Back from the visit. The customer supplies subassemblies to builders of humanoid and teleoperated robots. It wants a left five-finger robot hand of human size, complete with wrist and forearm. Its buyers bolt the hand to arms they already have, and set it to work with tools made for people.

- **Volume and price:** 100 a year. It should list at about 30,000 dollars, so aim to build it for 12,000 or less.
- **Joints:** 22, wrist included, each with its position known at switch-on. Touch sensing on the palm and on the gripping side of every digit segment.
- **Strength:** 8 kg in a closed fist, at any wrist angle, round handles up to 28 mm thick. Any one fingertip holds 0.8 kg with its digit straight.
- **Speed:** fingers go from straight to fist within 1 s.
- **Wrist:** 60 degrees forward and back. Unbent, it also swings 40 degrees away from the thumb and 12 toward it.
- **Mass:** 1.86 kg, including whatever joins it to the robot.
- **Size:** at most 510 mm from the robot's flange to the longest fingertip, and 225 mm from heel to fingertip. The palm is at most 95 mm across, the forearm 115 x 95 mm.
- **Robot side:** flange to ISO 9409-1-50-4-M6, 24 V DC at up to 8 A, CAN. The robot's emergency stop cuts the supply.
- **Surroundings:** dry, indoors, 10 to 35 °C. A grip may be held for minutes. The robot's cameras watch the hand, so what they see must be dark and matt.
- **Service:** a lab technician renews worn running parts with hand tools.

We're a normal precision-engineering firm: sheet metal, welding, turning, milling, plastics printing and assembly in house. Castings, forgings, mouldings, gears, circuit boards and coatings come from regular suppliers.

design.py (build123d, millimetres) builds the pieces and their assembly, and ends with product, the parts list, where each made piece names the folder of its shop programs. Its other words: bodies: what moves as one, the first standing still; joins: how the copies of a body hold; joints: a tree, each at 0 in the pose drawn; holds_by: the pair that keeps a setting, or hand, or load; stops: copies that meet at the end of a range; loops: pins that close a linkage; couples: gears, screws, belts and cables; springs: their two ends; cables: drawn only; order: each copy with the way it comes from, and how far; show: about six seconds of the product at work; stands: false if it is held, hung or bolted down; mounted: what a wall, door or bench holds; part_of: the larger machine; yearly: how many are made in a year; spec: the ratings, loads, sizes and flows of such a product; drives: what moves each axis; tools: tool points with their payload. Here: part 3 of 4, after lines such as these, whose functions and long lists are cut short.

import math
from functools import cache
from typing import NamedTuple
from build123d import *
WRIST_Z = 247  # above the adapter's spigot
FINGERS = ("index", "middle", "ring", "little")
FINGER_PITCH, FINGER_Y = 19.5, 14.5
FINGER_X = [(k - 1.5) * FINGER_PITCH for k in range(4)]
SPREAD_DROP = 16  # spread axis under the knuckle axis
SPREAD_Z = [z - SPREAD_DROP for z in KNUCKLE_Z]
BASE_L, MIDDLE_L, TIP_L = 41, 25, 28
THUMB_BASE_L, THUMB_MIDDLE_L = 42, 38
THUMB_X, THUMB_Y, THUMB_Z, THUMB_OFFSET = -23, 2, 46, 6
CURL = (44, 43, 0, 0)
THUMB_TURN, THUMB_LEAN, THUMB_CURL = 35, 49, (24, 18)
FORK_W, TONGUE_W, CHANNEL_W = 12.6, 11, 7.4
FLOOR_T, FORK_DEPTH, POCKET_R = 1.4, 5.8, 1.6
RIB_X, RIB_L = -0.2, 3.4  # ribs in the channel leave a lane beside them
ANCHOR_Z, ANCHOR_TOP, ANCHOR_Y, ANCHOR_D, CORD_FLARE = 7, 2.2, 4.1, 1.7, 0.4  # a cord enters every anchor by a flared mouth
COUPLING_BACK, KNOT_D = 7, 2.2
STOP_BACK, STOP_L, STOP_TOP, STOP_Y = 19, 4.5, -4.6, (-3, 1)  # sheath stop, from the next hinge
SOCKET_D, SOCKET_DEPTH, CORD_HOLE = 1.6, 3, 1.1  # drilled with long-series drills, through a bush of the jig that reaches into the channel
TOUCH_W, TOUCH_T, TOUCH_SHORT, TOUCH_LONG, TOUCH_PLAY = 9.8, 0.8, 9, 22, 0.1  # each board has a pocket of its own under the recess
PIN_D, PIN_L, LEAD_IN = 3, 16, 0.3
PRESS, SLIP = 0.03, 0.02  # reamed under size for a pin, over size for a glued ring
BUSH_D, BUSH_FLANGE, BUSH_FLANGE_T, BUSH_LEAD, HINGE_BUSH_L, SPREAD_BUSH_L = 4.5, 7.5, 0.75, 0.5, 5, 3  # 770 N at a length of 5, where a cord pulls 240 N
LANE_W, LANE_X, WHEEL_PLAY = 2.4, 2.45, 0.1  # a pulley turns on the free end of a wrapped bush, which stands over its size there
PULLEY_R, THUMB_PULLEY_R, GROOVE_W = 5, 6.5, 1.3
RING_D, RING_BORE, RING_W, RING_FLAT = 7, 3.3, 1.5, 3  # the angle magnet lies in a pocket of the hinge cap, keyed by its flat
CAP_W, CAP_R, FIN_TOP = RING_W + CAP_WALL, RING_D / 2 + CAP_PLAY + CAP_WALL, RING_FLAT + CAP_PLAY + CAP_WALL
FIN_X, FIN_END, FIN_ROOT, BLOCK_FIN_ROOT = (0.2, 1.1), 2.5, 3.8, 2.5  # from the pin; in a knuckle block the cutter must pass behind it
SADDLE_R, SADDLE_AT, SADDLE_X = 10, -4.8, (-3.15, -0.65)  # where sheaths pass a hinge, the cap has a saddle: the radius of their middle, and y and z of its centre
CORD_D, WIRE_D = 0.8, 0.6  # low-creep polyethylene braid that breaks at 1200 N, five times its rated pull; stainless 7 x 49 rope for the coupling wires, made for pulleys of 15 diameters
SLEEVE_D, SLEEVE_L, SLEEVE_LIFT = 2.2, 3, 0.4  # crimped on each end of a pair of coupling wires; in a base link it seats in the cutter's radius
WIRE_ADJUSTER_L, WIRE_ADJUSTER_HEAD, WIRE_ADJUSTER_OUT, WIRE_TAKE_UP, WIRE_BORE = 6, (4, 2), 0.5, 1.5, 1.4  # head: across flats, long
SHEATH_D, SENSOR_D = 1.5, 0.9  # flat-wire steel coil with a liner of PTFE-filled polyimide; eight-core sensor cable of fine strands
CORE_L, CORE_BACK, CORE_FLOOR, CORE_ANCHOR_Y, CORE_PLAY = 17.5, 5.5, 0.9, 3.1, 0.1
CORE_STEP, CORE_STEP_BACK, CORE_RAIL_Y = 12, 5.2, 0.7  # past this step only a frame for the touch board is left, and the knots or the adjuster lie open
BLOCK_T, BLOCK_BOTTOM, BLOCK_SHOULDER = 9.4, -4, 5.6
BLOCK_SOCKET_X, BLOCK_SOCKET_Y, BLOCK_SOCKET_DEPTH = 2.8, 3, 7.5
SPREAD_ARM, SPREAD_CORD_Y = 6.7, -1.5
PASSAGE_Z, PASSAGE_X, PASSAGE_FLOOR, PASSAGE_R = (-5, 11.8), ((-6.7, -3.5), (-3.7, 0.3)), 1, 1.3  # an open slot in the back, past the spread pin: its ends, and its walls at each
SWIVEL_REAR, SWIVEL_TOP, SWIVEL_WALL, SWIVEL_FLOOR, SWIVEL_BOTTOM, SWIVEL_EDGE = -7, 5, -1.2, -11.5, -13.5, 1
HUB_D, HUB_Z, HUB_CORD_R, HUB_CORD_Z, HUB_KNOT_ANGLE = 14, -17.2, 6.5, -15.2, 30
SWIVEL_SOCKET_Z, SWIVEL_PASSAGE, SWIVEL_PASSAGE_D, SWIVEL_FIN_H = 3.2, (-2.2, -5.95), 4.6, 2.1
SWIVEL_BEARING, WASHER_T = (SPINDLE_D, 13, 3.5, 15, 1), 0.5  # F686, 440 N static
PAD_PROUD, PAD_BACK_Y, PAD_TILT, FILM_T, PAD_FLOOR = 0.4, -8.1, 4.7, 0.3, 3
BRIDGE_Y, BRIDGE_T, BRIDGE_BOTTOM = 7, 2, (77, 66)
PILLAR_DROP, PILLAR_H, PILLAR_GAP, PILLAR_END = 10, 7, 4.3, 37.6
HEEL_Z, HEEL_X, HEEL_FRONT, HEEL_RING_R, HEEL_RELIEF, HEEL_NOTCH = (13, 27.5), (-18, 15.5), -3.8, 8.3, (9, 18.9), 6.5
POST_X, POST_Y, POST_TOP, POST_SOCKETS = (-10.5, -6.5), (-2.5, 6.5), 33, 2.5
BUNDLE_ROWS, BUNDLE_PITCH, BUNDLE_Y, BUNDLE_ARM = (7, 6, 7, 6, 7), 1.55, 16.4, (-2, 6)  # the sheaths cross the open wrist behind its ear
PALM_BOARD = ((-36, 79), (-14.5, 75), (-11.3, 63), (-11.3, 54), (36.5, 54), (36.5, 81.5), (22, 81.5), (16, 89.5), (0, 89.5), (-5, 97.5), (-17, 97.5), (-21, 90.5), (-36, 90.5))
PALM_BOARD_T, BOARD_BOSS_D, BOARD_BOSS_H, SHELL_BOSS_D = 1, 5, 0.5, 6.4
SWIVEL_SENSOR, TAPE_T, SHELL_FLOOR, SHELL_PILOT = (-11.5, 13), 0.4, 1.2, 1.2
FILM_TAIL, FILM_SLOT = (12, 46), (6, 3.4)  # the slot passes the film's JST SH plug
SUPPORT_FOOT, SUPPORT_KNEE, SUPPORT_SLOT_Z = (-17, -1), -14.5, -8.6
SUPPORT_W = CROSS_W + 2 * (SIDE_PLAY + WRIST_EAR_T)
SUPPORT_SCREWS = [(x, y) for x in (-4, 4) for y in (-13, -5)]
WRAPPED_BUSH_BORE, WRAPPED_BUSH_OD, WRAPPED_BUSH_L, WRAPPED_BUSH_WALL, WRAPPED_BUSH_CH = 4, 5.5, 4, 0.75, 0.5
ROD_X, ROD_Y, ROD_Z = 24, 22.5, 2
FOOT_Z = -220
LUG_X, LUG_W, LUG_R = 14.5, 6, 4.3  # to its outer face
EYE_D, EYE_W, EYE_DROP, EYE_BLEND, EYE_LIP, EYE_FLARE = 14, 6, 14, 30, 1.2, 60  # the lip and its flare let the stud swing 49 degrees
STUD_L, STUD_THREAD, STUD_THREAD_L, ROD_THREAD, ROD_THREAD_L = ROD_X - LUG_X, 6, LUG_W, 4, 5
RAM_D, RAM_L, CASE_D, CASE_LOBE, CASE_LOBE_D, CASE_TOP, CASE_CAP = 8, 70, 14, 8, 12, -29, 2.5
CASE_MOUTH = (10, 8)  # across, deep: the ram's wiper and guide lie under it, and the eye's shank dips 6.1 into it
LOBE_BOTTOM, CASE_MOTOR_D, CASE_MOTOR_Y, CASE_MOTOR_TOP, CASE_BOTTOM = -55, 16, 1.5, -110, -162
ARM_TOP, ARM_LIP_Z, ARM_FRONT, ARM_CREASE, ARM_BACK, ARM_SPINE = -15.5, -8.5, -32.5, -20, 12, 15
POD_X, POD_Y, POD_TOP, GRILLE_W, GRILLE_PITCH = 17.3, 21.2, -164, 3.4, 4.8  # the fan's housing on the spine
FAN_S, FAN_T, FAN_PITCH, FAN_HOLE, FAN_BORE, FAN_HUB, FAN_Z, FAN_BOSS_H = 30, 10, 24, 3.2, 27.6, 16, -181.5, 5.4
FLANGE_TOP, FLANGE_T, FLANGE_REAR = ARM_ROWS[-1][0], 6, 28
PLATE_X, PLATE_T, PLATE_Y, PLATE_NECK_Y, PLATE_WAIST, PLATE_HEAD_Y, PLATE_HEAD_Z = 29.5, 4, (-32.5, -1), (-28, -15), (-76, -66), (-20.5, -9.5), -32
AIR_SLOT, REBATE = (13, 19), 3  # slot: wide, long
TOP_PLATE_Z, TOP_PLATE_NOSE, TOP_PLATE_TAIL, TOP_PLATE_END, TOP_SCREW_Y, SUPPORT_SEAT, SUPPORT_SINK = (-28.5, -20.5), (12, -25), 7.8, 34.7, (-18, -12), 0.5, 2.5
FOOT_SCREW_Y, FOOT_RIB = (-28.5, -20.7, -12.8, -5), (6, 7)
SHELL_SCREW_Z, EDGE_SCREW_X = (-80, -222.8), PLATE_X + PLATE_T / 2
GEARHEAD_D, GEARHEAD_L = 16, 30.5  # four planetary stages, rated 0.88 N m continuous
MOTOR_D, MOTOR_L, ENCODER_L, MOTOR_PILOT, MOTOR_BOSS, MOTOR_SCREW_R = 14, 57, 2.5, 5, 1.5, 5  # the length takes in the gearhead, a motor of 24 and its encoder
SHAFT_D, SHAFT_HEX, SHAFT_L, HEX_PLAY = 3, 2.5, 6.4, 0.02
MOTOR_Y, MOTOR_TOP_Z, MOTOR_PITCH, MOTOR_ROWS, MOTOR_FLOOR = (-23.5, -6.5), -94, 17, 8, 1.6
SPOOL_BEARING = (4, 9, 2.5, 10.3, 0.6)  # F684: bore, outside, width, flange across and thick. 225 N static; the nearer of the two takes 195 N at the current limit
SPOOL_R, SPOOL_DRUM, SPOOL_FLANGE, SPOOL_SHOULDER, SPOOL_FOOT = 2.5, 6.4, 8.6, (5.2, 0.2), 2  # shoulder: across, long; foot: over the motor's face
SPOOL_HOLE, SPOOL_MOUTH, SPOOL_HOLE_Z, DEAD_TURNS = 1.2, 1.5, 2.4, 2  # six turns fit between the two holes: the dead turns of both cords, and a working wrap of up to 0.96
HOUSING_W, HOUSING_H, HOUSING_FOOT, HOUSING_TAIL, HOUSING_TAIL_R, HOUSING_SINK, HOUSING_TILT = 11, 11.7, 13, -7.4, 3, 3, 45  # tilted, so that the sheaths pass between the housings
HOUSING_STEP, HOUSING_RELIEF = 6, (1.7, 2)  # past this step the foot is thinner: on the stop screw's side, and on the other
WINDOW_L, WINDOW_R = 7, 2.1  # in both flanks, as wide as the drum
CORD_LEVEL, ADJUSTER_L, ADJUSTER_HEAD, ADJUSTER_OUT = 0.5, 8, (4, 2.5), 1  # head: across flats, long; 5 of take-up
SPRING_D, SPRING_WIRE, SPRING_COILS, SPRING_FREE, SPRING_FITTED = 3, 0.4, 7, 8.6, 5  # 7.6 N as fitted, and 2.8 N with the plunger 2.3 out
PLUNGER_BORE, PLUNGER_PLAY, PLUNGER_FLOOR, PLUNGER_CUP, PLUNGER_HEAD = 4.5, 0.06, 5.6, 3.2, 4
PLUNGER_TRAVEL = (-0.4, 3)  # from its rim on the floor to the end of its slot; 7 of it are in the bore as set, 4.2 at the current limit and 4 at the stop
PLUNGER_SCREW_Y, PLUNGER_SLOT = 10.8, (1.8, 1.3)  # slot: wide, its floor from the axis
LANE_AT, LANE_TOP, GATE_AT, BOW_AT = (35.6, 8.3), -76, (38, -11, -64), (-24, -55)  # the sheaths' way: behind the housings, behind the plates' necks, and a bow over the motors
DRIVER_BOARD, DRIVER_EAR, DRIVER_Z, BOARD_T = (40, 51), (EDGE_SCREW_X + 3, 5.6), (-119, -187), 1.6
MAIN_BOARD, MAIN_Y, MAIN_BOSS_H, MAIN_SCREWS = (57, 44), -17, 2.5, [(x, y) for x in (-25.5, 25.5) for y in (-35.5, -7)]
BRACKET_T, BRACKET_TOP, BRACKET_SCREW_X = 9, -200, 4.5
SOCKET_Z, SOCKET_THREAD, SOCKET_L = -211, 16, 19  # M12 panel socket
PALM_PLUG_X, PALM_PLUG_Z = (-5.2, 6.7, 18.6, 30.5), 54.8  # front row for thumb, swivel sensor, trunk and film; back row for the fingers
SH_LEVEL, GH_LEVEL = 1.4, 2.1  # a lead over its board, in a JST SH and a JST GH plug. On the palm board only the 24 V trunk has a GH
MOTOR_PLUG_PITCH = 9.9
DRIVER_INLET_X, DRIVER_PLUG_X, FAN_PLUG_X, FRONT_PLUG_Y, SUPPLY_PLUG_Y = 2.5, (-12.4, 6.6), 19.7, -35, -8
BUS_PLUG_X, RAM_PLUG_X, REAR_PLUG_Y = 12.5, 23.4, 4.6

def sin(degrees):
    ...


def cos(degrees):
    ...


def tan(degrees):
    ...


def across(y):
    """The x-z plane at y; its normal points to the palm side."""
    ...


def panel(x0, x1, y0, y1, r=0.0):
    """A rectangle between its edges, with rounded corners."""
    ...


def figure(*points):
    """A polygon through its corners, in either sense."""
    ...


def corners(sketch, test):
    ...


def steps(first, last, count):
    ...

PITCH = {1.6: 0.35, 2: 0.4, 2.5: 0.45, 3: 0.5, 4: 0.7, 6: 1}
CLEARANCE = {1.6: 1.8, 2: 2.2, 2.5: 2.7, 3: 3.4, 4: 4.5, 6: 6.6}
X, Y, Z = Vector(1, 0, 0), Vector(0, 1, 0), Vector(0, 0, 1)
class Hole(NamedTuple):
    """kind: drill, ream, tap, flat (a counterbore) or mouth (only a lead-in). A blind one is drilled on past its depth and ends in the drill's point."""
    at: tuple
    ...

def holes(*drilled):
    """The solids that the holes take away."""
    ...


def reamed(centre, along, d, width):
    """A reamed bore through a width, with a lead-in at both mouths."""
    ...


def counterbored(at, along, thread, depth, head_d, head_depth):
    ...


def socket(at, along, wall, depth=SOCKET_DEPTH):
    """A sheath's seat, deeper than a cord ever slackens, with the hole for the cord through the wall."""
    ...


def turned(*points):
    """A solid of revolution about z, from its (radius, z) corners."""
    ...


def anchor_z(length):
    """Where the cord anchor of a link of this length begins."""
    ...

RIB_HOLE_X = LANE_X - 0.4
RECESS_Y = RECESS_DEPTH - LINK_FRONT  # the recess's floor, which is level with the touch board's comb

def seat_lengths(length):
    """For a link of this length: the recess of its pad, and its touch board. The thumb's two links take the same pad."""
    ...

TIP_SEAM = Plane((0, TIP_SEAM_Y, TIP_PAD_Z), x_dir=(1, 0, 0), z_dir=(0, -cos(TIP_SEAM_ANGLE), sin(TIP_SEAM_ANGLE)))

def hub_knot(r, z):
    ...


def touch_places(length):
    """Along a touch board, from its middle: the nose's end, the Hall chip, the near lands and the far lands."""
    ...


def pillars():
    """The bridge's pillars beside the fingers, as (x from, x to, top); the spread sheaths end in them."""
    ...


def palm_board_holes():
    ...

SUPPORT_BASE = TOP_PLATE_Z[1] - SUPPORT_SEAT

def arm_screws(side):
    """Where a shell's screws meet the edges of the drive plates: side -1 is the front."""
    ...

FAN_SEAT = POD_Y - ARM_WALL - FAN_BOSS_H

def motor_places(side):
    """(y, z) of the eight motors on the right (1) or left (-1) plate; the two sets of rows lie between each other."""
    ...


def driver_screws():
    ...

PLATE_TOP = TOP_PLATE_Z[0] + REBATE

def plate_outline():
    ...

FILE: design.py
def plate_holes(side):
    """At each motor a seat for its pilot, and in line with it one for the flange of the spool's inner bearing."""
    outer, inward, tail = side * (PLATE_X + PLATE_T), -side * X, (HOUSING_TAIL * sin(HOUSING_TILT), HOUSING_TAIL * cos(HOUSING_TILT))
    drilled = []
    for y, z in motor_places(side):
        drilled += [Hole((outer, y, z), inward, MOTOR_PILOT + SLIP, PLATE_T, "ream"), Hole((outer, y, z), inward, SPOOL_BEARING[3] + SLIP, SPOOL_BEARING[4] + 0.1, "flat")]
        drilled += [hole for r in (MOTOR_SCREW_R, -MOTOR_SCREW_R) for hole in counterbored((outer, y, z + r), inward, 1.6, PLATE_T, 3.3, PLATE_T - MOTOR_FLOOR)]
        drilled.append(Hole((outer, y + tail[0], z + tail[1]), inward, 2, PLATE_T, "tap"))
    drilled += [Hole((outer, y, FLANGE_TOP + FOOT_RIB[1] / 2), inward, 3, PLATE_T, "tap") for y in FOOT_SCREW_Y]
    drilled += [Hole((side * EDGE_SCREW_X, y, PLATE_TOP), -Z, 2.5, 7.8, "tap", True) for y in TOP_SCREW_Y]
    drilled += [Hole(at, -way * Y, 2, 5.4, "tap", True) for way in (1, -1) for at in arm_screws(way) if at[0] * side > 0]
    drilled += [Hole((x, PLATE_Y[0], z), Y, 2, 5, "tap", True) for x, z in driver_screws() if x * side > 0]
    return drilled


def drive_plate(side):
    with BuildPart() as part:
        with BuildSketch(Plane.YZ.offset(side * PLATE_X)):
            add(plate_outline())
            with Locations(*((sum(MOTOR_Y) / 2, z) for _, z in motor_places(-side)[::2])):
                SlotOverall(AIR_SLOT[1], AIR_SLOT[0], rotation=90, mode=Mode.SUBTRACT)
        extrude(amount=side * PLATE_T)
        add(holes(*plate_holes(side)), mode=Mode.SUBTRACT)
    return part.part


def make_right_drive_plate():
    return drive_plate(1)


def make_left_drive_plate():
    return drive_plate(-1)


def top_plate_outline():
    (front, rear), (nose_x, nose), half = PLATE_HEAD_Y, TOP_PLATE_NOSE, TOP_PLATE_TAIL
    right = [(nose_x, nose), (PLATE_X - 3, front), (TOP_PLATE_END, front), (TOP_PLATE_END, rear), (half, rear), (half, SUPPORT_FOOT[1])]
    with BuildSketch() as outline:
        add(figure(*right, *((-x, y) for x, y in right[::-1])))
        fillet(corners(outline, lambda x, y: (abs(x), y) in (right[1], right[4])), 3.1)
        fillet(corners(outline, lambda x, y: (abs(x), y) in (right[2], right[5])), 2)
    return outline.sketch


def top_plate_holes():
    under, over = TOP_PLATE_Z
    return [*(hole for x, y in SUPPORT_SCREWS for hole in counterbored((x, y, under), Z, 3, over - under, 6.2, SUPPORT_SINK)),
            *(Hole((side * EDGE_SCREW_X, y, over), -Z, CLEARANCE[2.5], over - PLATE_TOP) for side in (1, -1) for y in TOP_SCREW_Y)]


def make_top_plate():
    """It lies on the drive plates' ends, and a rebate at each sets their distance."""
    with BuildPart() as part:
        with BuildSketch(Plane.XY.offset(TOP_PLATE_Z[0])):
            add(top_plate_outline())
        extrude(amount=TOP_PLATE_Z[1] - TOP_PLATE_Z[0])
        with BuildSketch(Plane.XY.offset(SUPPORT_BASE)):
            add(panel(-SUPPORT_W / 2 - 0.05, SUPPORT_W / 2 + 0.05, -40, 10))
        extrude(amount=SUPPORT_SEAT, mode=Mode.SUBTRACT)
        with BuildSketch(Plane.XY.offset(PLATE_TOP)):
            for side in (1, -1):
                add(panel(*sorted((side * (PLATE_X - SLIP), side * 2 * PLATE_X)), -40, 10))
        extrude(amount=-REBATE, mode=Mode.SUBTRACT)
        add(holes(*top_plate_holes()), mode=Mode.SUBTRACT)
    return part.part


def bracket_holes():
    return [Hole((0, ROD_Y + BRACKET_T / 2, SOCKET_Z), -Y, SOCKET_THREAD + 0.25, BRACKET_T),
            *(Hole((side * LUG_X, ROD_Y, FOOT_Z), -side * X, STUD_THREAD, STUD_THREAD_L + 1, "tap", True) for side in (1, -1)),
            *(Hole((side * BRACKET_SCREW_X, ROD_Y, FLANGE_TOP), Z, 3, 8, "tap", True) for side in (1, -1))]


def make_foot_bracket():
    with BuildPart() as part:
        with BuildSketch(across(ROD_Y)):
            add(panel(-LUG_X, LUG_X, FLANGE_TOP, BRACKET_TOP))
        extrude(amount=BRACKET_T / 2, both=True)
        add(holes(*bracket_holes()), mode=Mode.SUBTRACT)
    return part.part


SPOOL_Z = PLATE_T + HOUSING_H / 2  # the middle of drum and housing, over the motor's face
SPOOL_ENDS = SPOOL_FOOT - SPOOL_Z, HOUSING_H / 2 + SPOOL_BEARING[4]


def spool_outline():
    """The drum's middle lies on z = 0; a journal at each end, with a shoulder for its bearing's inner ring."""
    journal, drum, (shoulder_d, shoulder) = SPOOL_BEARING[0] / 2, SPOOL_R - CORD_D / 2, SPOOL_SHOULDER
    seat = SPOOL_ENDS[1] - SPOOL_BEARING[2]
    half = lambda end: [(drum, SPOOL_DRUM / 2), (SPOOL_FLANGE / 2, SPOOL_DRUM / 2), (SPOOL_FLANGE / 2, seat - shoulder), (shoulder_d / 2, seat - shoulder), (shoulder_d / 2, seat),
                        (journal, seat), (journal, end - 0.2), (journal - 0.2, end), (0, end)]
    return [*((r, -z) for r, z in half(-SPOOL_ENDS[0])[::-1]), *half(SPOOL_ENDS[1])]


def spool_holes():
    """Each cord starts at a flange and winds toward the middle, so that one takes the place which the other gives up. It enters by a mouth that a drill's point flares, and ends in a bead in the bore, which is open at its outer end."""
    drum = SPOOL_R - CORD_D / 2
    return [Hole((0, -drum, side * SPOOL_HOLE_Z), Y, *size) for side in (1, -1) for size in ((SPOOL_HOLE, drum - 0.5), (SPOOL_MOUTH, 0.15, "drill", True))]


def make_spool():
    """The gearhead's hexagon drives it and bears none of the cord's pull."""
    with BuildPart() as part:
        with BuildSketch(Plane.XZ):
            add(figure(*spool_outline()))
        revolve(axis=Axis.Z)
        with BuildSketch():
            RegularPolygon((SHAFT_HEX + HEX_PLAY) / 2, 6, major_radius=False)
        extrude(amount=SPOOL_Z, both=True, mode=Mode.SUBTRACT)
        add(holes(*spool_holes()), mode=Mode.SUBTRACT)
    return part.part


def cord_seat(way, y):
    """A point on the line of one cord in its housing: -1 bends the joint and has the adjuster, 1 has the plunger."""
    return way * SPOOL_R, y, way * CORD_LEVEL


FOOT_FACES = HOUSING_RELIEF[0] - HOUSING_H / 2, HOUSING_H / 2 - HOUSING_RELIEF[1]

def housing_holes():
    half, thread, screw = HOUSING_H / 2, ADJUSTER_L - ADJUSTER_OUT + 0.5, (SPOOL_R, PLUNGER_SCREW_Y, FOOT_FACES[0])
    return [*reamed((0, 0, 0), -Z, SPOOL_BEARING[1] + SLIP, HOUSING_H), Hole((0, HOUSING_TAIL, half), -Z, CLEARANCE[2], HOUSING_H),
            *(Hole((0, HOUSING_TAIL, side * half), -side * Z, 4.2, HOUSING_SINK, "flat") for side in (1, -1)),
            Hole(cord_seat(-1, HOUSING_FOOT), -Y, 3, thread, "tap", True),
            Hole(cord_seat(1, HOUSING_FOOT), -Y, PLUNGER_BORE, HOUSING_FOOT - PLUNGER_FLOOR, "flat"), Hole(cord_seat(1, HOUSING_FOOT), -Y, PLUNGER_BORE, LEAD_IN, "mouth", lead=LEAD_IN),
            Hole(screw, Z, 1.6, CORD_LEVEL - PLUNGER_CUP / 2 - FOOT_FACES[0], "tap"),
            *(Hole(cord_seat(way, HOUSING_FOOT), -Y, CORD_HOLE, HOUSING_FOOT - SPOOL_R) for way in (1, -1))]


def make_spool_housing():
    """It closes round the spool's flanges, so that no turn of cord can leave the drum. Through its windows the cords are anchored, wound and renewed. Its middle lies on z = 0, and it fits either way up."""
    half = HOUSING_W / 2
    lean = math.degrees(math.asin((half - HOUSING_TAIL_R) / -HOUSING_TAIL))
    right = [(HOUSING_TAIL_R * cos(lean), HOUSING_TAIL - HOUSING_TAIL_R * sin(lean)), (half * cos(lean), -half * sin(lean)), (half, 0), (half, HOUSING_FOOT)]
    with BuildPart() as part:
        with BuildSketch():
            add(figure(*right, *((-x, y) for x, y in right[::-1])))
            Circle(half)
            with Locations((0, HOUSING_TAIL)):
                Circle(HOUSING_TAIL_R)
        extrude(amount=HOUSING_H / 2, both=True)
        with BuildSketch(Plane.YZ):
            RectangleRounded(WINDOW_L, SPOOL_DRUM, WINDOW_R)
            add(panel(HOUSING_STEP, HOUSING_FOOT, -HOUSING_H / 2, FOOT_FACES[0]))
            add(panel(HOUSING_STEP, HOUSING_FOOT, FOOT_FACES[1], HOUSING_H / 2))
        extrude(amount=HOUSING_W, both=True, mode=Mode.SUBTRACT)
        add(holes(*housing_holes()), mode=Mode.SUBTRACT)
    return part.part


PLUNGER_SEAT = PLUNGER_FLOOR + SPRING_FITTED  # where the spring bears on it, along the housing
PLUNGER_RIM = -SPRING_FITTED - PLUNGER_TRAVEL[0]


def plunger_holes():
    return [*socket((0, 0, PLUNGER_HEAD), -Z, PLUNGER_HEAD), Hole((0, 0, PLUNGER_RIM), Z, PLUNGER_CUP, -PLUNGER_RIM, "flat")]


def plunger_outline():
    r = (PLUNGER_BORE - PLUNGER_PLAY) / 2
    return (r - 0.1, PLUNGER_RIM), (r, PLUNGER_RIM + 0.1), (r, PLUNGER_HEAD)


def plunger_slot():
    """Its ends along the plunger. The stop screw's tip meets the first."""
    screw = PLUNGER_SCREW_Y - PLUNGER_SEAT
    return screw - PLUNGER_TRAVEL[1] - 1.6 / 2, screw - PLUNGER_TRAVEL[0] + PLUNGER_SLOT[0] / 2 + 0.1


def make_plunger():
    """The ferrule of a return cord's sheath: a cup over its spring, which bears on z = 0 and takes up what the other cord stretches. Under a pull of its own, its rim stands on the housing."""
    (width, floor), (low, high) = PLUNGER_SLOT, plunger_slot()
    with BuildPart() as part:
        add(turned((0, PLUNGER_RIM), *plunger_outline(), (0, PLUNGER_HEAD)))
        with BuildSketch(across(floor)):
            with Locations((0, (low + high) / 2)):
                SlotOverall(high - low, width, rotation=90)
        extrude(amount=-PLUNGER_BORE, mode=Mode.SUBTRACT)
        add(holes(*plunger_holes()), mode=Mode.SUBTRACT)
    return part.part


def make_slack_spring():
    with BuildPart() as part:
        with BuildSketch():
            Circle(SPRING_D / 2)
            Circle(SPRING_D / 2 - SPRING_WIRE, mode=Mode.SUBTRACT)
        extrude(amount=SPRING_FITTED)
    return part.part


def driver_board_corners():
    """Four ears reach the drive plates; the motor leads come forward between them."""
    (half, high), (ear_x, ear) = (size / 2 for size in DRIVER_BOARD), DRIVER_EAR
    right = [(ear_x, -high), (ear_x, ear - high), (half, ear - high), (half, high - ear), (ear_x, high - ear), (ear_x, high)]
    return right + [(-x, y) for x, y in right[::-1]]


def driver_board_holes():
    return [(x, z - DRIVER_Z[0], CLEARANCE[2]) for x, z in driver_screws()[:4]]


def main_board_corners():
    return [(a * MAIN_BOARD[0] / 2, b * MAIN_BOARD[1] / 2) for a, b in ((-1, -1), (1, -1), (1, 1), (-1, 1))]


def main_board_holes():
    return [(x, y - MAIN_Y, CLEARANCE[2]) for x, y in MAIN_SCREWS]


def board_outline(points):
    with BuildSketch() as outline:
        add(figure(*points))
        fillet(outline.vertices(), 1)
    return outline.sketch


def board(points, drilled, thickness):
    with BuildPart() as part:
        with BuildSketch():
            add(board_outline(points))
            for x, y, d in drilled:
                with Locations((x, y)):
                    Circle(d / 2, mode=Mode.SUBTRACT)
        extrude(amount=thickness)
    return part.part


def make_palm_board():
    return board(PALM_BOARD, palm_board_holes(), PALM_BOARD_T)


def make_driver_board():
    return board(driver_board_corners(), driver_board_holes(), BOARD_T)


def make_main_board():
    return board(main_board_corners(), main_board_holes(), BOARD_T)


# ---------------------------------------------------------------- bought parts

def screw(d, length, head, key, key_depth):
    """head: its (radius, z) corners from the shank outward and up; a key of 0 is a cross recess."""
    tip, top = 0.6 * PITCH[d], head[-1][1]
    with BuildPart() as part:
        add(turned((0, -length), (d / 2 - tip, -length), (d / 2, tip - length), *head, (0, top)))
        with BuildSketch(Plane.XY.offset(top)):
            if key:
                RegularPolygon(key / 2, 6, major_radius=False)
            else:
                Rectangle(d, d / 4)
                Rectangle(d / 4, d)
        extrude(amount=-key_depth, mode=Mode.SUBTRACT)
    return part.part


def cap_screw(d, length):
    head, key = {1.6: (3, 1.5), 2: (3.8, 1.5), 2.5: (4.5, 2), 3: (5.5, 2.5), 4: (7, 3)}[d]
    return screw(d, length, ((d / 2, 0), (head / 2, 0), (head / 2, 0.9 * d), (head / 2 - 0.08 * d, d)), key, 0.55 * d)


def sunk_screw(d, length):
    return screw(d, length, ((d / 2, -0.62 * d), (1.12 * d, 0)), {2: 1.3, 2.5: 1.5, 3: 2}[d], 0.44 * d)


def make_pan_screw():
    return screw(2, 6, ((1, 0), (2, 0), (2, 0.72), (1.7, 1.25), (1.2, 1.6)), 0, 0.95)


def make_button_screw():
    return screw(3, 6, ((1.5, 0), (2.85, 0), (2.85, 0.25), (2.6, 0.66), (2, 1.2), (1.2, 1.65)), 2, 1)


def make_fan_screw():
    with BuildPart() as part:
        add(turned((0, -16), (0.3, -16), (1.45, -13.7), (1.45, 0), (2.75, 0), (2.75, 1.4), (1.8, 2.4), (0, 2.4)))
        with BuildSketch(Plane.XY.offset(2.4)):
            Rectangle(2.9, 0.7)
            Rectangle(0.7, 2.9)
        extrude(amount=-1.3, mode=Mode.SUBTRACT)
    return part.part


def ring(bore, outside, z0, z1):
    return turned((bore / 2, z0), (outside / 2, z0), (outside / 2, z1), (bore / 2, z1))


def dowel(d, length, lead):
    return turned((0, 0), (d / 2 - lead, 0), (d / 2, lead), (d / 2, length - lead), (d / 2 - lead, length), (0, length))


def make_ring_magnet():
    """Magnetised across, 30 degrees from square to its flat, which looks along y. Its marked face is the top, and stays in view in the cap: the north pole then leans from the flat toward the fingertip."""
    with BuildPart() as part:
        add(ring(RING_BORE, RING_D, -RING_W / 2, RING_W / 2))
        split(bisect_by=across(RING_FLAT))
    return part.part


def flanged_bush(bore, outside, length, flange_d, flange_t):
    """The flange's seat lies on z = 0, the sleeve below it."""
    r, inner, low = outside / 2, bore / 2, flange_t - length
    return turned((inner, low), (r - BUSH_LEAD * tan(20), low), (r, low + BUSH_LEAD), (r, 0), (flange_d / 2, 0), (flange_d / 2, flange_t), (inner + LEAD_IN, flange_t), (inner, flange_t - LEAD_IN))


def digit_bush(length):
    return flanged_bush(PIN_D, BUSH_D, length, BUSH_FLANGE, BUSH_FLANGE_T)


def hollow_screw(length, head, drilled):
    """An M3 screw with a hexagon head, whose underside lies on z = 0."""
    with BuildPart() as part:
        with BuildSketch():
            RegularPolygon(head[0] / 2, 6, major_radius=False)
        extrude(amount=head[1])
        add(turned((0, -length), (1.2, -length), (1.5, 0.3 - length), (1.5, 0), (0, 0)))
        add(holes(*drilled), mode=Mode.SUBTRACT)
    return part.part


def make_adjuster():
    """It has a seat for the sheath in its head."""
    return hollow_screw(ADJUSTER_L, ADJUSTER_HEAD, socket((0, 0, ADJUSTER_HEAD[1]), -Z, ADJUSTER_HEAD[1] + ADJUSTER_L))


def make_wire_adjuster():
    """Both coupling wires enter by its flared tip, and their sleeve stands on its head. Screwed out, it draws them tight against each other."""
    return hollow_screw(WIRE_ADJUSTER_L, WIRE_ADJUSTER_HEAD, [Hole((0, 0, -WIRE_ADJUSTER_L), Z, WIRE_BORE, WIRE_ADJUSTER_L + WIRE_ADJUSTER_HEAD[1], lead=CORD_FLARE)])


def make_insert():
    return ring(2, 3, -3, 0)


def make_washer():
    return ring(3.2, 7, 0, WASHER_T)


def bearing_outer(bore, outside, width, flange_d, flange_t):
    """The flange's seat lies on z = 0, the ring below it."""
    inner, low = bore / 2 + 0.15 * (outside - bore) + 0.05, flange_t - width
    return turned((inner, low), (outside / 2, low), (outside / 2, 0), (flange_d / 2, 0), (flange_d / 2, flange_t), (inner, flange_t))


def bearing_inner(bore, outside, width, flange_d, flange_t):
    return ring(bore, bore + 0.3 * (outside - bore), flange_t - width, flange_t)


def make_wrist_bush():
    lead = WRAPPED_BUSH_CH * math.tan(math.radians(20))
    with BuildPart() as bush:
        Cylinder(WRAPPED_BUSH_OD / 2, WRAPPED_BUSH_L, align=(Align.CENTER, Align.CENTER, Align.MIN))
        chamfer(bush.edges().filter_by(GeomType.CIRCLE), WRAPPED_BUSH_CH, lead, reference=bush.faces().filter_by(GeomType.CYLINDER)[0])
        Cylinder(WRAPPED_BUSH_BORE / 2, 3 * WRAPPED_BUSH_L, mode=Mode.SUBTRACT)
        chamfer(bush.edges().filter_by(GeomType.CIRCLE).filter_by(lambda e: abs(e.radius - WRAPPED_BUSH_BORE / 2) < 0.01), 0.2 * WRAPPED_BUSH_WALL)
        with Locations((0, -WRAPPED_BUSH_OD / 2, 0)):
            Box(0.1 + 0.008 * WRAPPED_BUSH_OD, WRAPPED_BUSH_OD, 3 * WRAPPED_BUSH_L, mode=Mode.SUBTRACT)  # the joint
    return bush.part


def make_gearmotor():
    """Gearhead, motor and encoder; the face lies on z = 0."""
    r, head, bore, back = MOTOR_D / 2, GEARHEAD_D / 2, SHAFT_D / 2 + 0.02, ENCODER_L - MOTOR_L
    with BuildPart() as part:
        add(turned((0, -MOTOR_L), (r - 0.3, -MOTOR_L), (r - 0.3, back), (r, back), (r, -GEARHEAD_L), (head - LEAD_IN, -GEARHEAD_L), (head, LEAD_IN - GEARHEAD_L), (head, 0),
                   (MOTOR_PILOT / 2, 0), (MOTOR_PILOT / 2, MOTOR_BOSS - LEAD_IN), (MOTOR_PILOT / 2 - LEAD_IN, MOTOR_BOSS), (bore, MOTOR_BOSS), (bore, -6), (0, -6)))
        add(holes(*(Hole((0, way * MOTOR_SCREW_R, 0), -Z, 1.6, 3.2, "flat") for way in (1, -1))), mode=Mode.SUBTRACT)
    return part.part


def make_gearmotor_shaft():
    with BuildPart() as part:
        with BuildSketch(Plane.XY.offset(MOTOR_BOSS)):
            RegularPolygon(SHAFT_HEX / 2, 6, major_radius=False)
        extrude(amount=SHAFT_L - MOTOR_BOSS)
        add(dowel(SHAFT_D, SHAFT_L, LEAD_IN), mode=Mode.INTERSECT)
        add(turned((0, -5.95), (SHAFT_D / 2, -5.95), (SHAFT_D / 2, MOTOR_BOSS), (0, MOTOR_BOSS)))
    return part.part


def rod_end(length):
    """A rod that hangs from z = 0, with a thread for its eye on top."""
    r, thread = RAM_D / 2, ROD_THREAD / 2
    return turned((0, -length), (r, -length), (r, -0.2), (r - 0.2, 0), (thread, 0), (thread, ROD_THREAD_L - 0.4), (thread - 0.4, ROD_THREAD_L), (0, ROD_THREAD_L))


def make_actuator_case():
    """The ram's tube with the motor under it and the driver beside it, on a tail rod. Its top is an open guard over the wiper. Heights count from the wrist centre."""
    tail, cap = FOOT_Z + EYE_DROP, CASE_TOP - CASE_CAP
    with BuildPart() as part:
        for z0, z1, less in ((CASE_BOTTOM, LOBE_BOTTOM, 0), (LOBE_BOTTOM, cap - 0.4, 0), (cap - 0.4, cap, 0.3), (cap, CASE_TOP, 0)):
            with BuildSketch(Plane.XY.offset(z0)):
                Circle(CASE_D / 2 - less)
                if z0 > CASE_BOTTOM:
                    add(panel(less - CASE_LOBE_D / 2, CASE_LOBE_D / 2 - less, less - CASE_LOBE - CASE_LOBE_D / 2, 0, 4.5))
            extrude(amount=z1 - z0)
        with BuildSketch(Plane.XY.offset(CASE_BOTTOM)):
            with Locations((0, CASE_MOTOR_Y)):
                Circle(CASE_MOTOR_D / 2)
        extrude(amount=CASE_MOTOR_TOP - CASE_BOTTOM)
        with Locations(Plane((0, 0, tail), z_dir=-Z)):
            add(rod_end(CASE_BOTTOM - tail))
        add(holes(Hole((0, 0, CASE_TOP), -Z, RAM_D + 0.06, RAM_L + 8, "flat"), Hole((0, 0, CASE_TOP), -Z, *CASE_MOUTH, "flat")), mode=Mode.SUBTRACT)
        with BuildSketch(Plane((0, 0, cap - 2.5), z_dir=(-sin(35), cos(35), 0)).offset(CASE_D / 2 - 1)):  # the cap's set screw
            RegularPolygon(1.1, 6)
        extrude(amount=2, mode=Mode.SUBTRACT)
    return part.part


def make_fan():
    """Its outlet lies on z = 0."""
    with BuildPart() as part:
        with BuildSketch():
            RectangleRounded(FAN_S, FAN_S, 2.5)
            Circle(FAN_BORE / 2, mode=Mode.SUBTRACT)
            Circle(FAN_HUB / 2)
            with GridLocations(FAN_PITCH, FAN_PITCH, 2, 2):
                Circle(FAN_HOLE / 2, mode=Mode.SUBTRACT)
        extrude(amount=FAN_T)
        with BuildSketch():
            with PolarLocations((FAN_HUB + FAN_BORE) / 4, 3):
                Rectangle((FAN_BORE - FAN_HUB) / 2 + 1, 2)
        extrude(amount=1.8)
        with PolarLocations((FAN_HUB + FAN_BORE) / 4 - 0.6, 7):
            with Locations(Location((0, 0, FAN_T / 2 + 0.8), (45, 0, 0))):
                Box((FAN_BORE - FAN_HUB) / 2, 7, 0.7)
    return part.part


def make_socket():
    """An M12 panel socket; its flange's seat lies on z = 0 and the plug comes from +z."""
    r = SOCKET_THREAD / 2
    with BuildPart() as part:
        add(turned((0, -SOCKET_L), (3.5, -SOCKET_L), (3.5, -15), (r, -15), (r, 0), (10, 0), (10, 3.6), (9.6, 4), (6, 4), (6, -5), (4.2, -5), (4.2, 3.5), (0, 3.5)))
        add(holes(*(Hole((2.7 * cos(a), 2.7 * sin(a), 3.5), -Z, 1.5, 7, "flat") for a in range(18, 360, 72))), mode=Mode.SUBTRACT)
    return part.part


def make_socket_nut():
    with BuildPart() as part:
        with BuildSketch():
            RegularPolygon(19 / 2, 6, major_radius=False)
            Circle(SOCKET_THREAD / 2, mode=Mode.SUBTRACT)
        extrude(amount=3)
    return part.part


# ---------------------------------------------------------------- frames

HAND = Pos(0, 0, WRIST_Z)
ALONG_X, ALONG_Y = Rot(0, 90, 0), Rot(-90, 0, 0)  # turn a part's z to x, or to y


class Link(NamedTuple):
    """body: also the name of the joint that moves it."""
    body: str
    frame: Location
    length: float


def finger_links(k):
    name, block = FINGERS[k], HAND * Pos(FINGER_X[k], FINGER_Y, SPREAD_Z[k])
    base = block * Pos(0, 0, SPREAD_DROP)
    middle = base * Pos(0, 0, BASE_L) * Rot(CURL[k], 0, 0)
    tip = middle * Pos(0, 0, MIDDLE_L) * Rot(CURL[k], 0, 0)
    return Link(f"{name} spread", block, SPREAD_DROP), Link(f"{name} base", base, BASE_L), Link(f"{name} curl", middle, MIDDLE_L), Link(f"{name} tip", tip, TIP_L)


def thumb_links():
    swivel = HAND * Pos(THUMB_X, THUMB_Y, THUMB_Z) * Rot(0, 0, 90 + THUMB_TURN)
    base = swivel * Pos(0, THUMB_OFFSET, 0) * Rot(-THUMB_LEAN, 0, 0)
    middle = base * Pos(0, 0, THUMB_BASE_L) * Rot(THUMB_CURL[0], 0, 0)
    tip = middle * Pos(0, 0, THUMB_MIDDLE_L) * Rot(THUMB_CURL[1], 0, 0)
    return Link("thumb turn", swivel, 0), Link("thumb base", base, THUMB_BASE_L), Link("thumb curl", middle, THUMB_MIDDLE_L), Link("thumb tip", tip, TIP_L)


FINGER_LINKS, THUMB_LINKS = [finger_links(k) for k in range(4)], thumb_links()
FOREARM, PALM = Link("forearm", HAND, 0), Link("palm", HAND, 0)


def barrel(link):
    """The hinge in a link's fork: z points on, and y to the back."""
    return link._replace(frame=link.frame * (Pos(0, 0, link.length) if link.length else Pos(0, THUMB_OFFSET, 0) * ALONG_Y))


class Motor(NamedTuple):
    """frame: on the motor's face, z along the shaft and y up the arm. rank: how many motors stand above it in its column."""
    joint: str
    side: int
    column: int
    rank: int
    frame: Location

    @property
    def spool(self):
        return Link(f"{self.joint} spool", self.frame * Pos(0, 0, SPOOL_Z) * Rot(0, 0, -self.side * HOUSING_TILT), 0)

    @property
    def housing(self):
        """On the left plate it lies the other way up, so that every adjuster is on the free, upper side."""
        return Link("forearm", self.spool.frame * Rot(0, 90 - 90 * self.side, 0), 0)

    @property
    def plunger(self):
        return self.housing._replace(body=f"{self.joint} plunger")


def motors():
    """The left plate drives the thumb's root, the index and the middle finger, the right plate the rest."""
    found = []
    for side, links in ((-1, [*THUMB_LINKS[:2], *FINGER_LINKS[0][:3], *FINGER_LINKS[1][:3]]), (1, [*THUMB_LINKS[2:], *FINGER_LINKS[2][:3], *FINGER_LINKS[3][:3]])):
        for k, (driven, (y, z)) in enumerate(zip(links, motor_places(side))):
            found.append(Motor(driven.body, side, k % 2, k // 2, HAND * Plane((side * PLATE_X, y, z), x_dir=side * Y, z_dir=side * X).location))
    return found


MOTORS = motors()


def where(frame, *point):
    return (frame * Pos(*point)).position


def heading(frame, way):
    return where(frame, way) - frame.position


def listed(vector):
    return [round(v, 3) + 0.0 for v in vector]


# ---------------------------------------------------------------- cords, sheaths and leads

SHEATH_BEND, CORD_BEND, SENSOR_BEND = 12, 2, 3 * SENSOR_D
SHEATH_LANE, SENSOR_LANE = SHEATH_D - CHANNEL_W / 2, FIN_X[0] - SENSOR_D / 2
PASSAGE_MOUTH, SENSOR_Y, SHEATH_Y = sum(PASSAGE_X[0]) / 2, PASSAGE_FLOOR + SENSOR_D / 2 + 0.05, PASSAGE_FLOOR + SENSOR_D + SHEATH_D / 2 + 0.15  # under a knuckle block


def on(link, *points, bend=SHEATH_BEND):
    """Corners of a cable's way on one link, each with the radius that rounds it."""
    return [(link.body, where(link.frame, *point), bend) for point in points]


def wrapped(before, wheel, r, way, after, fixed=False):
    """Joins two ways round a wheel that turns about its z; way 1 is anticlockwise. From a fixed one the cable lifts off as the joint opens."""
    ends = [where(wheel.inverse(), corner[1]) for corner in (before[-1], after[0])]
    first, last = (math.degrees(math.atan2(p.Y, p.X) + sign * way * math.acos(r / math.hypot(p.X, p.Y))) for p, sign in zip(ends, (1, -1)))
    sweep = (last - first) * way % 360
    count = max(2, math.ceil(sweep / 75))
    reach, angles = r / cos(sweep / count / 2), [first + way * sweep * (k + 0.5) / count for k in range(count)]
    arc = [(before[-1][0] if k < count - 1 else None if fixed else after[0][0], where(wheel, reach * cos(a), reach * sin(a), 0), r) for k, a in enumerate(angles)]
    return before + arc * (sweep < 330) + after


def cable(d, finish, way):
    """A cable through the corners of its way; a corner on no body hangs free."""
    legs = [b[1] - a[1] for a, b in zip(way, way[1:])]
    halves = [0, *(tan(a.get_angle(b) / 2) for a, b in zip(legs, legs[1:])), 0]
    room = [leg.length / max(a + b, 1e-9) for leg, a, b in zip(legs, halves, halves[1:])]
    through = [(*way[0][:2], legs[0])]
    for k, (body, corner, bend) in enumerate(way[1:-1], 1):
        cut = halves[k] * min(bend, room[k - 1], room[k])
        through += [(body, corner + leg.normalized() * sign * cut, leg) for leg, sign in ((legs[k - 1], -1), (legs[k], 1)) if body]
    through.append((*way[-1][:2], legs[-1]))
    kept = [b for a, b in zip([None] + through, through) if not a or (a[1] - b[1]).length > 0.15]
    return {"d": d, "finish": finish, "through": [[body, listed(point), listed(leg.normalized())] for body, point, leg in kept]}


def lane(link, x):
    """A wheel on the pin that carries the link."""
    return link.frame * Pos(x, 0, 0) * ALONG_X


TIP_SLEEVE_Z, BASE_SLEEVE_Z = CORE_STEP + WIRE_ADJUSTER_OUT + WIRE_ADJUSTER_HEAD[1], BASE_L - COUPLING_BACK - RIB_L - SLEEVE_LIFT - SLEEVE_L


def anchored(before, link, way, side=1, r=PULLEY_R):
    """Round the pulley, on the palm side (-1) or the back (1), to the knot behind the link's anchor, or to the sleeve on a fingertip's adjuster."""
    y, end = (CORE_ANCHOR_Y, CORE_STEP if side > 0 else TIP_SLEEVE_Z + SLEEVE_L) if link.length == TIP_L else (ANCHOR_Y, anchor_z(link.length) + RIB_L)
    return wrapped(before, lane(link, side * LANE_X), r, way, on(link, *((side * RIB_HOLE_X, y, z) for z in (anchor_z(link.length) - 1.1, end)), bend=CORD_BEND))


def over_saddle(before, parent, way, layer, after):
    """However far the hinge bends, the sheath keeps a radius of nearly seven diameters."""
    saddle = barrel(parent).frame * Pos(SHEATH_LANE + way * SHEATH_D / 2, SADDLE_AT, SADDLE_AT) * ALONG_X
    return wrapped(before, saddle, SADDLE_R + layer * SHEATH_D, 1, after, True)


def to_stop(before, parent, link, child, way):
    """Over the link's own hinge and past its anchor to its sheath stop: the sheath's way, and the cord's from there to the child."""
    y, stop = STOP_Y[way > 0], link.length - STOP_BACK
    over = on(link, (SHEATH_LANE + way * SHEATH_D / 2, 3.7 - 0.3 * way, anchor_z(link.length) + 1.3 + 2.5 * way), (RIB_HOLE_X, y, stop - 3), (RIB_HOLE_X, y, stop + SOCKET_DEPTH))
    return over_saddle(before, parent, way, 0, over), anchored(on(link, (RIB_HOLE_X, y, stop + STOP_L + 0.5), bend=CORD_BEND), child, way)


def between_pillars(k, dx, dy, drop):
    under = min(pillars()[k][2], pillars()[k + 1][2]) - PILLAR_H - drop
    return [(FINGER_X[k] + dx, FINGER_Y + dy, z) for z in (under, SPREAD_Z[k] - PILLAR_DROP - 1)]


def finger_ways(k, way):
    """For one cord of each of a finger's three drives: the sheath's way from the palm, and the cord's beyond it. way -1 bends the joint."""
    block, base, middle, _ = FINGER_LINKS[k]
    arm, seat = (FINGER_X[k] - way * SPREAD_ARM, FINGER_Y + SPREAD_CORD_Y), pillars()[k + (way < 0)][2] - PILLAR_H
    spread = on(PALM, (*arm, seat - 6), (*arm, seat + SOCKET_DEPTH)), on(block, (-way * SPREAD_ARM, SPREAD_CORD_Y, BLOCK_BOTTOM), (-way * SPREAD_ARM, SPREAD_CORD_Y, 0))
    hole = (BLOCK_SOCKET_X, way * BLOCK_SOCKET_Y)
    knuckle = (on(PALM, between_pillars(k, *hole, 6)[0]) + on(block, (*hole, BLOCK_BOTTOM + BLOCK_SOCKET_DEPTH)),
               anchored(on(block, (*hole, SPREAD_DROP - FORK_DEPTH + 0.3), bend=CORD_BEND), base, way))
    beside = way * SHEATH_D / 2
    curl = on(PALM, *between_pillars(k, beside - 2.6, SHEATH_Y, 6)) + on(block, (PASSAGE_MOUTH - 0.3 + beside, SHEATH_Y, BLOCK_BOTTOM - 1.5), (SHEATH_LANE - 0.6 + beside, BLOCK_T / 2 - 0.2, BLOCK_SHOULDER))
    return {block.body: spread, base.body: knuckle, middle.body: to_stop(curl, block, base, middle, way)}


def swivel_passage(dx, dz):
    return [(SWIVEL_PASSAGE[0] + dx, y, SWIVEL_PASSAGE[1] + dz) for y in (SWIVEL_REAR - 7, SWIVEL_WALL)]


def thumb_ways(way):
    swivel, base, middle, tip = THUMB_LINKS
    post = (THUMB_Y + way * POST_SOCKETS, THUMB_Z + HUB_CORD_Z)
    knot = on(swivel, hub_knot(HUB_CORD_R + 0.02, HUB_CORD_Z))
    turn = (on(PALM, (20, post[0] + 6, post[1] + 24), (20, post[0] + 2, post[1]), (POST_X[1] + 4, *post), (POST_X[1] - SOCKET_DEPTH, *post)),
            wrapped(on(PALM, (POST_X[0] - 0.5, *post), bend=CORD_BEND), swivel.frame * Pos(0, 0, HUB_CORD_Z), HUB_CORD_R, way, knot))
    z, beside = -way * SWIVEL_SOCKET_Z, way * SHEATH_D / 2
    root = (on(swivel, (LANE_X, SWIVEL_REAR - 7, z), (LANE_X, SWIVEL_REAR - 0.2 + SOCKET_DEPTH, z)), anchored(on(swivel, (LANE_X, SWIVEL_WALL + 0.3, z), bend=CORD_BEND), base, way, r=THUMB_PULLEY_R))
    inner, outer = (on(swivel, *swivel_passage(beside, row * SHEATH_D / 2)) for row in (1, -1))
    onward = over_saddle(outer, swivel, way, 1, on(base, *((SHEATH_LANE + beside, SADDLE_R + SADDLE_AT + 0.3, z) for z in (ANCHOR_Z, THUMB_BASE_L / 2))))
    return {swivel.body: turn, base.body: root, middle.body: to_stop(inner, swivel, base, middle, way), tip.body: to_stop(onward, base, middle, tip, way)}


def through_wrist(dx, dy, end):
    """From the bow, up the forearm's spine and behind the heel's ear, at one place in the bundle."""
    x, low, high = BUNDLE_ARM[0] + dx, BUNDLE_ARM[1] + dy, BUNDLE_Y + dy
    return [*on(FOREARM, (x, BOW_AT[0] + dy, BOW_AT[1] - dy), (x, low - 1, TOP_PLATE_Z[0] - 4 - dy / 2), (x, low + 1, ARM_TOP - 2 - dy / 4)), (None, where(HAND, dx, high + 2.3 - dy / 4, 1 - dy / 4), SHEATH_BEND),
            *on(PALM, (dx, high, HEEL_Z[0]), (dx, high, end))]


def from_motor(motor, way):
    """The cord's turns on the spool, and the sheath's way from its seat: aslant between the housings, up the lane behind them, and in behind the plate's neck."""
    x, _, level = cord_seat(way, 0)
    round_drum = [(0, -1), *[(1, -1), (1, 1), (-1, 1), (-1, -1)] * DEAD_TURNS, (1, -1)]
    turns = on(motor.housing._replace(body=motor.spool.body), *((a * x, b * SPOOL_R, z) for (a, b), z in zip(round_drum, steps(way * SPOOL_HOLE_Z, level, len(round_drum)))), bend=SPOOL_R)
    ferrule, mouth = (motor.housing, HOUSING_FOOT + ADJUSTER_OUT + ADJUSTER_HEAD[1]) if way < 0 else (motor.plunger, PLUNGER_SEAT + PLUNGER_HEAD)
    sheath = on(ferrule, cord_seat(way, mouth - SOCKET_DEPTH))
    seat, place = where(HAND.inverse(), sheath[0][1]), 2 * motor.column + (way > 0)
    layer, slot = divmod((4 * motor.rank + place - 4) % 12, 6)
    gate = (motor.side * (GATE_AT[0] + 0.5 * place), GATE_AT[1] + motor.rank * BUNDLE_PITCH, GATE_AT[2] + place * BUNDLE_PITCH)
    y = LANE_AT[1] + layer * BUNDLE_PITCH if motor.rank or motor.column else gate[1] + 2
    z = seat.Z + (y - seat.Y) / tan(HOUSING_TILT)
    rising = [(motor.side * (LANE_AT[0] + slot * SHEATH_D), y, height) for height in (z + 16, LANE_TOP) if motor.rank and z + 12 < height and not 0 < abs(LANE_TOP - height) < 12]
    rising = rising or [(seat.X, y, LANE_TOP)] * (z + 10 < LANE_TOP and motor.column)
    return turns + on(motor.housing, cord_seat(way, SPOOL_FLANGE / 2), bend=CORD_BEND), sheath + on(FOREARM, (seat.X, y, z), *rising, gate, (motor.side * (PLATE_X - 7), gate[1] - 2, gate[2] + 4))


def tendons():
    """Two cords a drive, each in its own sheath. The thumb's take the front of the bundle, and the trunk its middle. The bow holds what the wrist and the knuckles draw."""
    places = [((k - (count - 1) / 2) * BUNDLE_PITCH, (row - 2) * BUNDLE_PITCH * cos(30)) for row, count in enumerate(BUNDLE_ROWS) for k in range(count)]
    places.remove((0, 0))
    places = sorted(places[:8], reverse=True) + sorted(places[8:])
    ways = {way: {**thumb_ways(way), **{joint: pair for k in range(4) for joint, pair in finger_ways(k, way).items()}} for way in (-1, 1)}
    motor_of = {motor.joint: motor for motor in MOTORS}
    found = []
    for (dx, dy), (joint, way) in zip(places, ((joint, way) for joint in ways[1] for way in (-1, 1))):
        turns, in_arm = from_motor(motor_of[joint], way)
        in_hand, beyond = ways[way][joint]
        rise = max(in_hand[0][1].Z - WRIST_Z - (0 if joint == "thumb turn" else 7), HEEL_Z[1] + 8) if joint.startswith("thumb") else HEEL_Z[1] + 9
        sheath = in_arm + through_wrist(dx, dy, rise) + in_hand
        found += [cable(CORD_D, "dark grey plastic", turns + sheath + beyond), cable(SHEATH_D, "black plastic", sheath)]
    return found


def coupling_wires():
    """Two wires of one length cross in each middle link, so that the fingertip bends with it. One sleeve is crimped on at the bench, the other at the open fingertip, whose adjuster then sets 30 N in each."""
    for _, base, middle, tip in FINGER_LINKS:
        for way in (1, -1):
            held = on(base, *((-RIB_HOLE_X, ANCHOR_Y, z) for z in (BASE_SLEEVE_Z, BASE_L - COUPLING_BACK + 1.1)), bend=CORD_BEND)
            yield cable(WIRE_D, "blackened steel", anchored(wrapped(held, lane(middle, -LANE_X), PULLEY_R, way, on(middle, (-LANE_X - way * WIRE_D / 2, 0, MIDDLE_L / 2))), tip, -way, -1))

BOARD_FACE = RECESS_Y + TOUCH_T + SENSOR_D / 2  # the parts side of a link's touch board
LOOP_Y, LOOP_L = ANCHOR_TOP - SENSOR_D / 2 - 0.05, 8
TIP_BOARD = TIP_SEAM.location * Pos(0, TOUCH_SHORT / 2 + 0.4, 0) * Rot(0, 180, 0)
SWIVEL_BOARD = Pos(*SWIVEL_SENSOR, HEEL_Z[1]) * Rot(0, 0, -90)  # the Hall chip faces the magnet's flank in the middle of the thumb's turn


def to_land(link, far, loop, x=SENSOR_LANE):
    """From a hinge onto the lands at that end of a link's touch board. A loop rolls along the channel, and gives the 7.6 that the hinge draws at a steady radius."""
    if link.length == TIP_L:
        land = touch_places(TOUCH_SHORT)[2]
        over_chip = [where(TIP_BOARD, -x, land + along, TOUCH_T + SENSOR_D / 2 + lift) for along, lift in ((-0.3, 1.3), (0.5, 0))]
        return on(link, (x, 0.2, ANCHOR_Z - 1), *over_chip, bend=SENSOR_BEND)
    inward = -1 if far else 1
    z = link.length / 2 + touch_places(seat_lengths(link.length)[1])[2 + far]
    apex, back = z + inward * LOOP_L, LOOP_Y - 2 * SENSOR_BEND
    way = [(x, LOOP_Y, link.length * far + inward * (ANCHOR_Z - 0.5)), (x, LOOP_Y, apex), (x, back, apex), (x, back, z + inward * 2.5)] if loop else []
    return on(link, *way, (x, BOARD_FACE, z), bend=SENSOR_BEND)


def over_magnet(before, link):
    return wrapped(before, lane(link, SENSOR_LANE), CAP_R + SENSOR_D / 2, 1, to_land(link, False, link.length != TIP_L))


def palm_plug(k, back=False, bend=SENSOR_BEND, level=SH_LEVEL):
    y = BRIDGE_Y - BOARD_BOSS_H + (level if back else -PALM_BOARD_T - level)
    return on(PALM, *((PALM_PLUG_X[k], y, PALM_PLUG_Z - drop) for drop in (bend + 1, 0)), bend=bend)


def sensor_cables():
    """From board to board along each digit, over the back of each hinge cap's hub, and on to the palm board. Their bare ends are fed out from the palm, and soldered before the boards are laid in."""
    ways = []
    for k, (root, base, middle, tip) in enumerate((*FINGER_LINKS, THUMB_LINKS)):
        ways += [over_magnet(to_land(middle, True, True, SENSOR_LANE - SENSOR_D - 0.1)[::-1], tip), over_magnet(to_land(base, True, False), middle)]
        if k < 4:
            back = [(PALM_PLUG_X[k], FINGER_Y, PALM_PLUG_Z + z) for z in (-SENSOR_BEND - 1, 1)]
            rise = on(PALM, *back, *between_pillars(k, -2.6, SENSOR_Y, 4), bend=SENSOR_BEND)
            ways.append(over_magnet(palm_plug(k, True)[::-1] + rise + on(root, (PASSAGE_MOUTH, SENSOR_Y, BLOCK_BOTTOM - 1.5), (SENSOR_LANE - 0.1, 3, SPREAD_DROP - 5), bend=SENSOR_BEND), base))
        else:
            ways.append(over_magnet(palm_plug(0)[::-1] + on(root, *swivel_passage(SENSOR_LANE - SWIVEL_PASSAGE[0] - 0.2, 0), bend=SENSOR_BEND), base))
    sensor = on(PALM, where(SWIVEL_BOARD, 1, touch_places(TOUCH_SHORT)[2], TAPE_T + TOUCH_T + SENSOR_D / 2), (SWIVEL_SENSOR[0] + 4, 9, HEEL_Z[1] + 9))
    film = on(PALM, (FILM_TAIL[0], PAD_BACK_Y + FILM_TAIL[1] * tan(PAD_TILT) + FILM_T + 0.1, FILM_TAIL[1]), (FILM_TAIL[0], 2, FILM_TAIL[1]), bend=SENSOR_BEND)
    return [cable(SENSOR_D, "black plastic", way) for way in (*ways, sensor + palm_plug(1), film + palm_plug(3))]


def leads():
    """Every plug of the main board is pushed home in the open, before the shells go on; the actuators' plugs stand in ports of their own."""
    front, deck = PLATE_Y[0] - BOARD_T, FLANGE_TOP + MAIN_BOSS_H + BOARD_T
    found = []
    for motor in MOTORS:
        x, y, z = motor.side * (PLATE_X - MOTOR_L + ENCODER_L / 2), motor.frame.position.Y, motor.frame.position.Z - WRIST_Z
        plug, gap = DRIVER_Z[motor.rank // 2] + (1.5 - 2 * (motor.rank % 2) - motor.column) * MOTOR_PLUG_PITCH, z - (MOTOR_PITCH + (MOTOR_D - GEARHEAD_D) / 2) / 2
        lane_x = x + motor.side * motor.column
        turn = [(lane_x, front - 1.5, gap)] * (abs(gap - plug) > 6) + [(lane_x, front - 1.5, plug), (-motor.side * DRIVER_BOARD[0] / 2, front - 1.5, plug)]
        way = on(FOREARM, (lane_x, y - 4.9, z - 4.9), (lane_x, y - 8, gap), *[(lane_x, MOTOR_Y[0] - 4, gap)] * motor.column, *turn, bend=2.6)
        found.append(cable(0.8, "grey plastic", way))
    for x, centre in zip(DRIVER_PLUG_X, DRIVER_Z):
        edge, y = centre - DRIVER_BOARD[1] / 2, front - 2.6
        past = [(x, y - 4, deck + 2.4), (x, y - 4, edge - 22)] if x < 0 else [(x, y - 4, deck + 2.4)]
        found.append(cable(1.2, "red plastic", on(FOREARM, (x, FRONT_PLUG_Y, deck + 2.4), *past, (DRIVER_INLET_X, y, edge - 3), (DRIVER_INLET_X, y, edge), bend=4)))
    tail, level = ROD_Y + BRACKET_T / 2 - SOCKET_L, deck + GH_LEVEL
    supply = on(FOREARM, (-2, tail, SOCKET_Z), (-2, tail - 5.3, SOCKET_Z), (0, tail - 5.3, level), (0, SUPPLY_PLUG_Y, level), bend=5.3)
    bus = on(FOREARM, (2, tail, SOCKET_Z), (2, tail - 3.3, SOCKET_Z), (BUS_PLUG_X, tail - 3.3, SOCKET_Z), (BUS_PLUG_X, 11, SOCKET_Z - 4), (BUS_PLUG_X, 11, level), (BUS_PLUG_X, REAR_PLUG_Y, level), bend=3.2)
    found += [cable(1.7, "red plastic", supply), cable(1, "blue plastic", bus)]
    for pin, colour in ((-0.6, "red"), (0.6, "black")):
        x = FAN_PLUG_X + pin
        found.append(cable(0.8, f"{colour} plastic", on(
            FOREARM, (6 + pin, FAN_SEAT - FAN_T + 0.6, FAN_Z - FAN_S / 2), (6 + pin, 1.6, FAN_Z - FAN_S / 2 - 5), (x - 2, 1.6, SOCKET_Z), (x - 2, 1.6, level + 4.6), (x - 3, FRONT_PLUG_Y - 4, level + 4.6),
            (x + 3.5, FRONT_PLUG_Y - 8, level + 2), (x, FRONT_PLUG_Y - 3, level), (x, FRONT_PLUG_Y, level), bend=3.2)))
    behind, x = MOTOR_Y[1] + GEARHEAD_D / 2 + 1.4, -POD_X - 1
    trunk = on(FOREARM, (-BUS_PLUG_X, REAR_PLUG_Y, level), (-BUS_PLUG_X, 11.2, level), (-BUS_PLUG_X, 11.2, SOCKET_Z - 4), (-BUS_PLUG_X, behind, SOCKET_Z + 4), (x, behind, SOCKET_Z + 13), (x, behind, POD_TOP),
               (BUNDLE_ARM[0], behind, POD_TOP + 30), (BUNDLE_ARM[0], behind, MOTOR_TOP_Z + MOTOR_D), bend=6.5)
    found.append(cable(2, "black plastic", trunk + through_wrist(0, 0, HEEL_Z[1] + 8) + palm_plug(2, bend=7, level=GH_LEVEL)))
    for side, name in ((1, "right"), (-1, "left")):
        start = on(Link(f"{name} case", HAND, 0), *((side * ROD_X, ROD_Y - (RAM_D + CASE_D) / 4, CASE_BOTTOM - drop) for drop in (0, 20)))
        x = side * RAM_PLUG_X
        found.append(cable(2, "black plastic", start + on(FOREARM, (x, ARM_BACK, BRACKET_TOP), (x, ARM_BACK, level), (x, REAR_PLUG_Y, level), bend=6.5)))
    return found


# ---------------------------------------------------------------- copies, joins and order

PLACES, BODIES, JOINS = {}, {"forearm": []}, []
DRIVE_UNITS, PLUNGERS, TIP_PADS, LAST = {}, {}, [], []  # LAST: what shuts the digits once cords, wires and sensor cables are in


def fit(piece, link, place=Pos(), to=None, by="glue"):
    """Enters one more copy of a piece on a link, joined to another copy if one is given, and returns its name."""
    PLACES.setdefault(piece, []).append(link.frame * place)
    name = f"{piece}-{len(PLACES[piece])}"
    BODIES.setdefault(link.body, []).append(name)
    if to:
        JOINS.append([name, to, by])
    return name


def facing(at, way):
    return Plane(at, z_dir=way).location


def put(copies, way=None, travel=20, frame=HAND):
    step = {"put": [copies] if isinstance(copies, str) else list(copies)}
    return {**step, "from": listed(heading(frame, way)), "travel": travel} if way else step


def group(name, steps):
    return {"group": name, "steps": steps}


def bearing(piece, place, seat, outer_link, inner_link):
    """A flanged bearing, bonded in its seat; the inner ring goes with the shaft. place: in the outer link's frame."""
    frame = outer_link.frame * place
    return put([fit(f"{piece} outer ring", outer_link, place, seat), fit(f"{piece} inner ring", inner_link._replace(frame=frame))], Z, 5, frame)
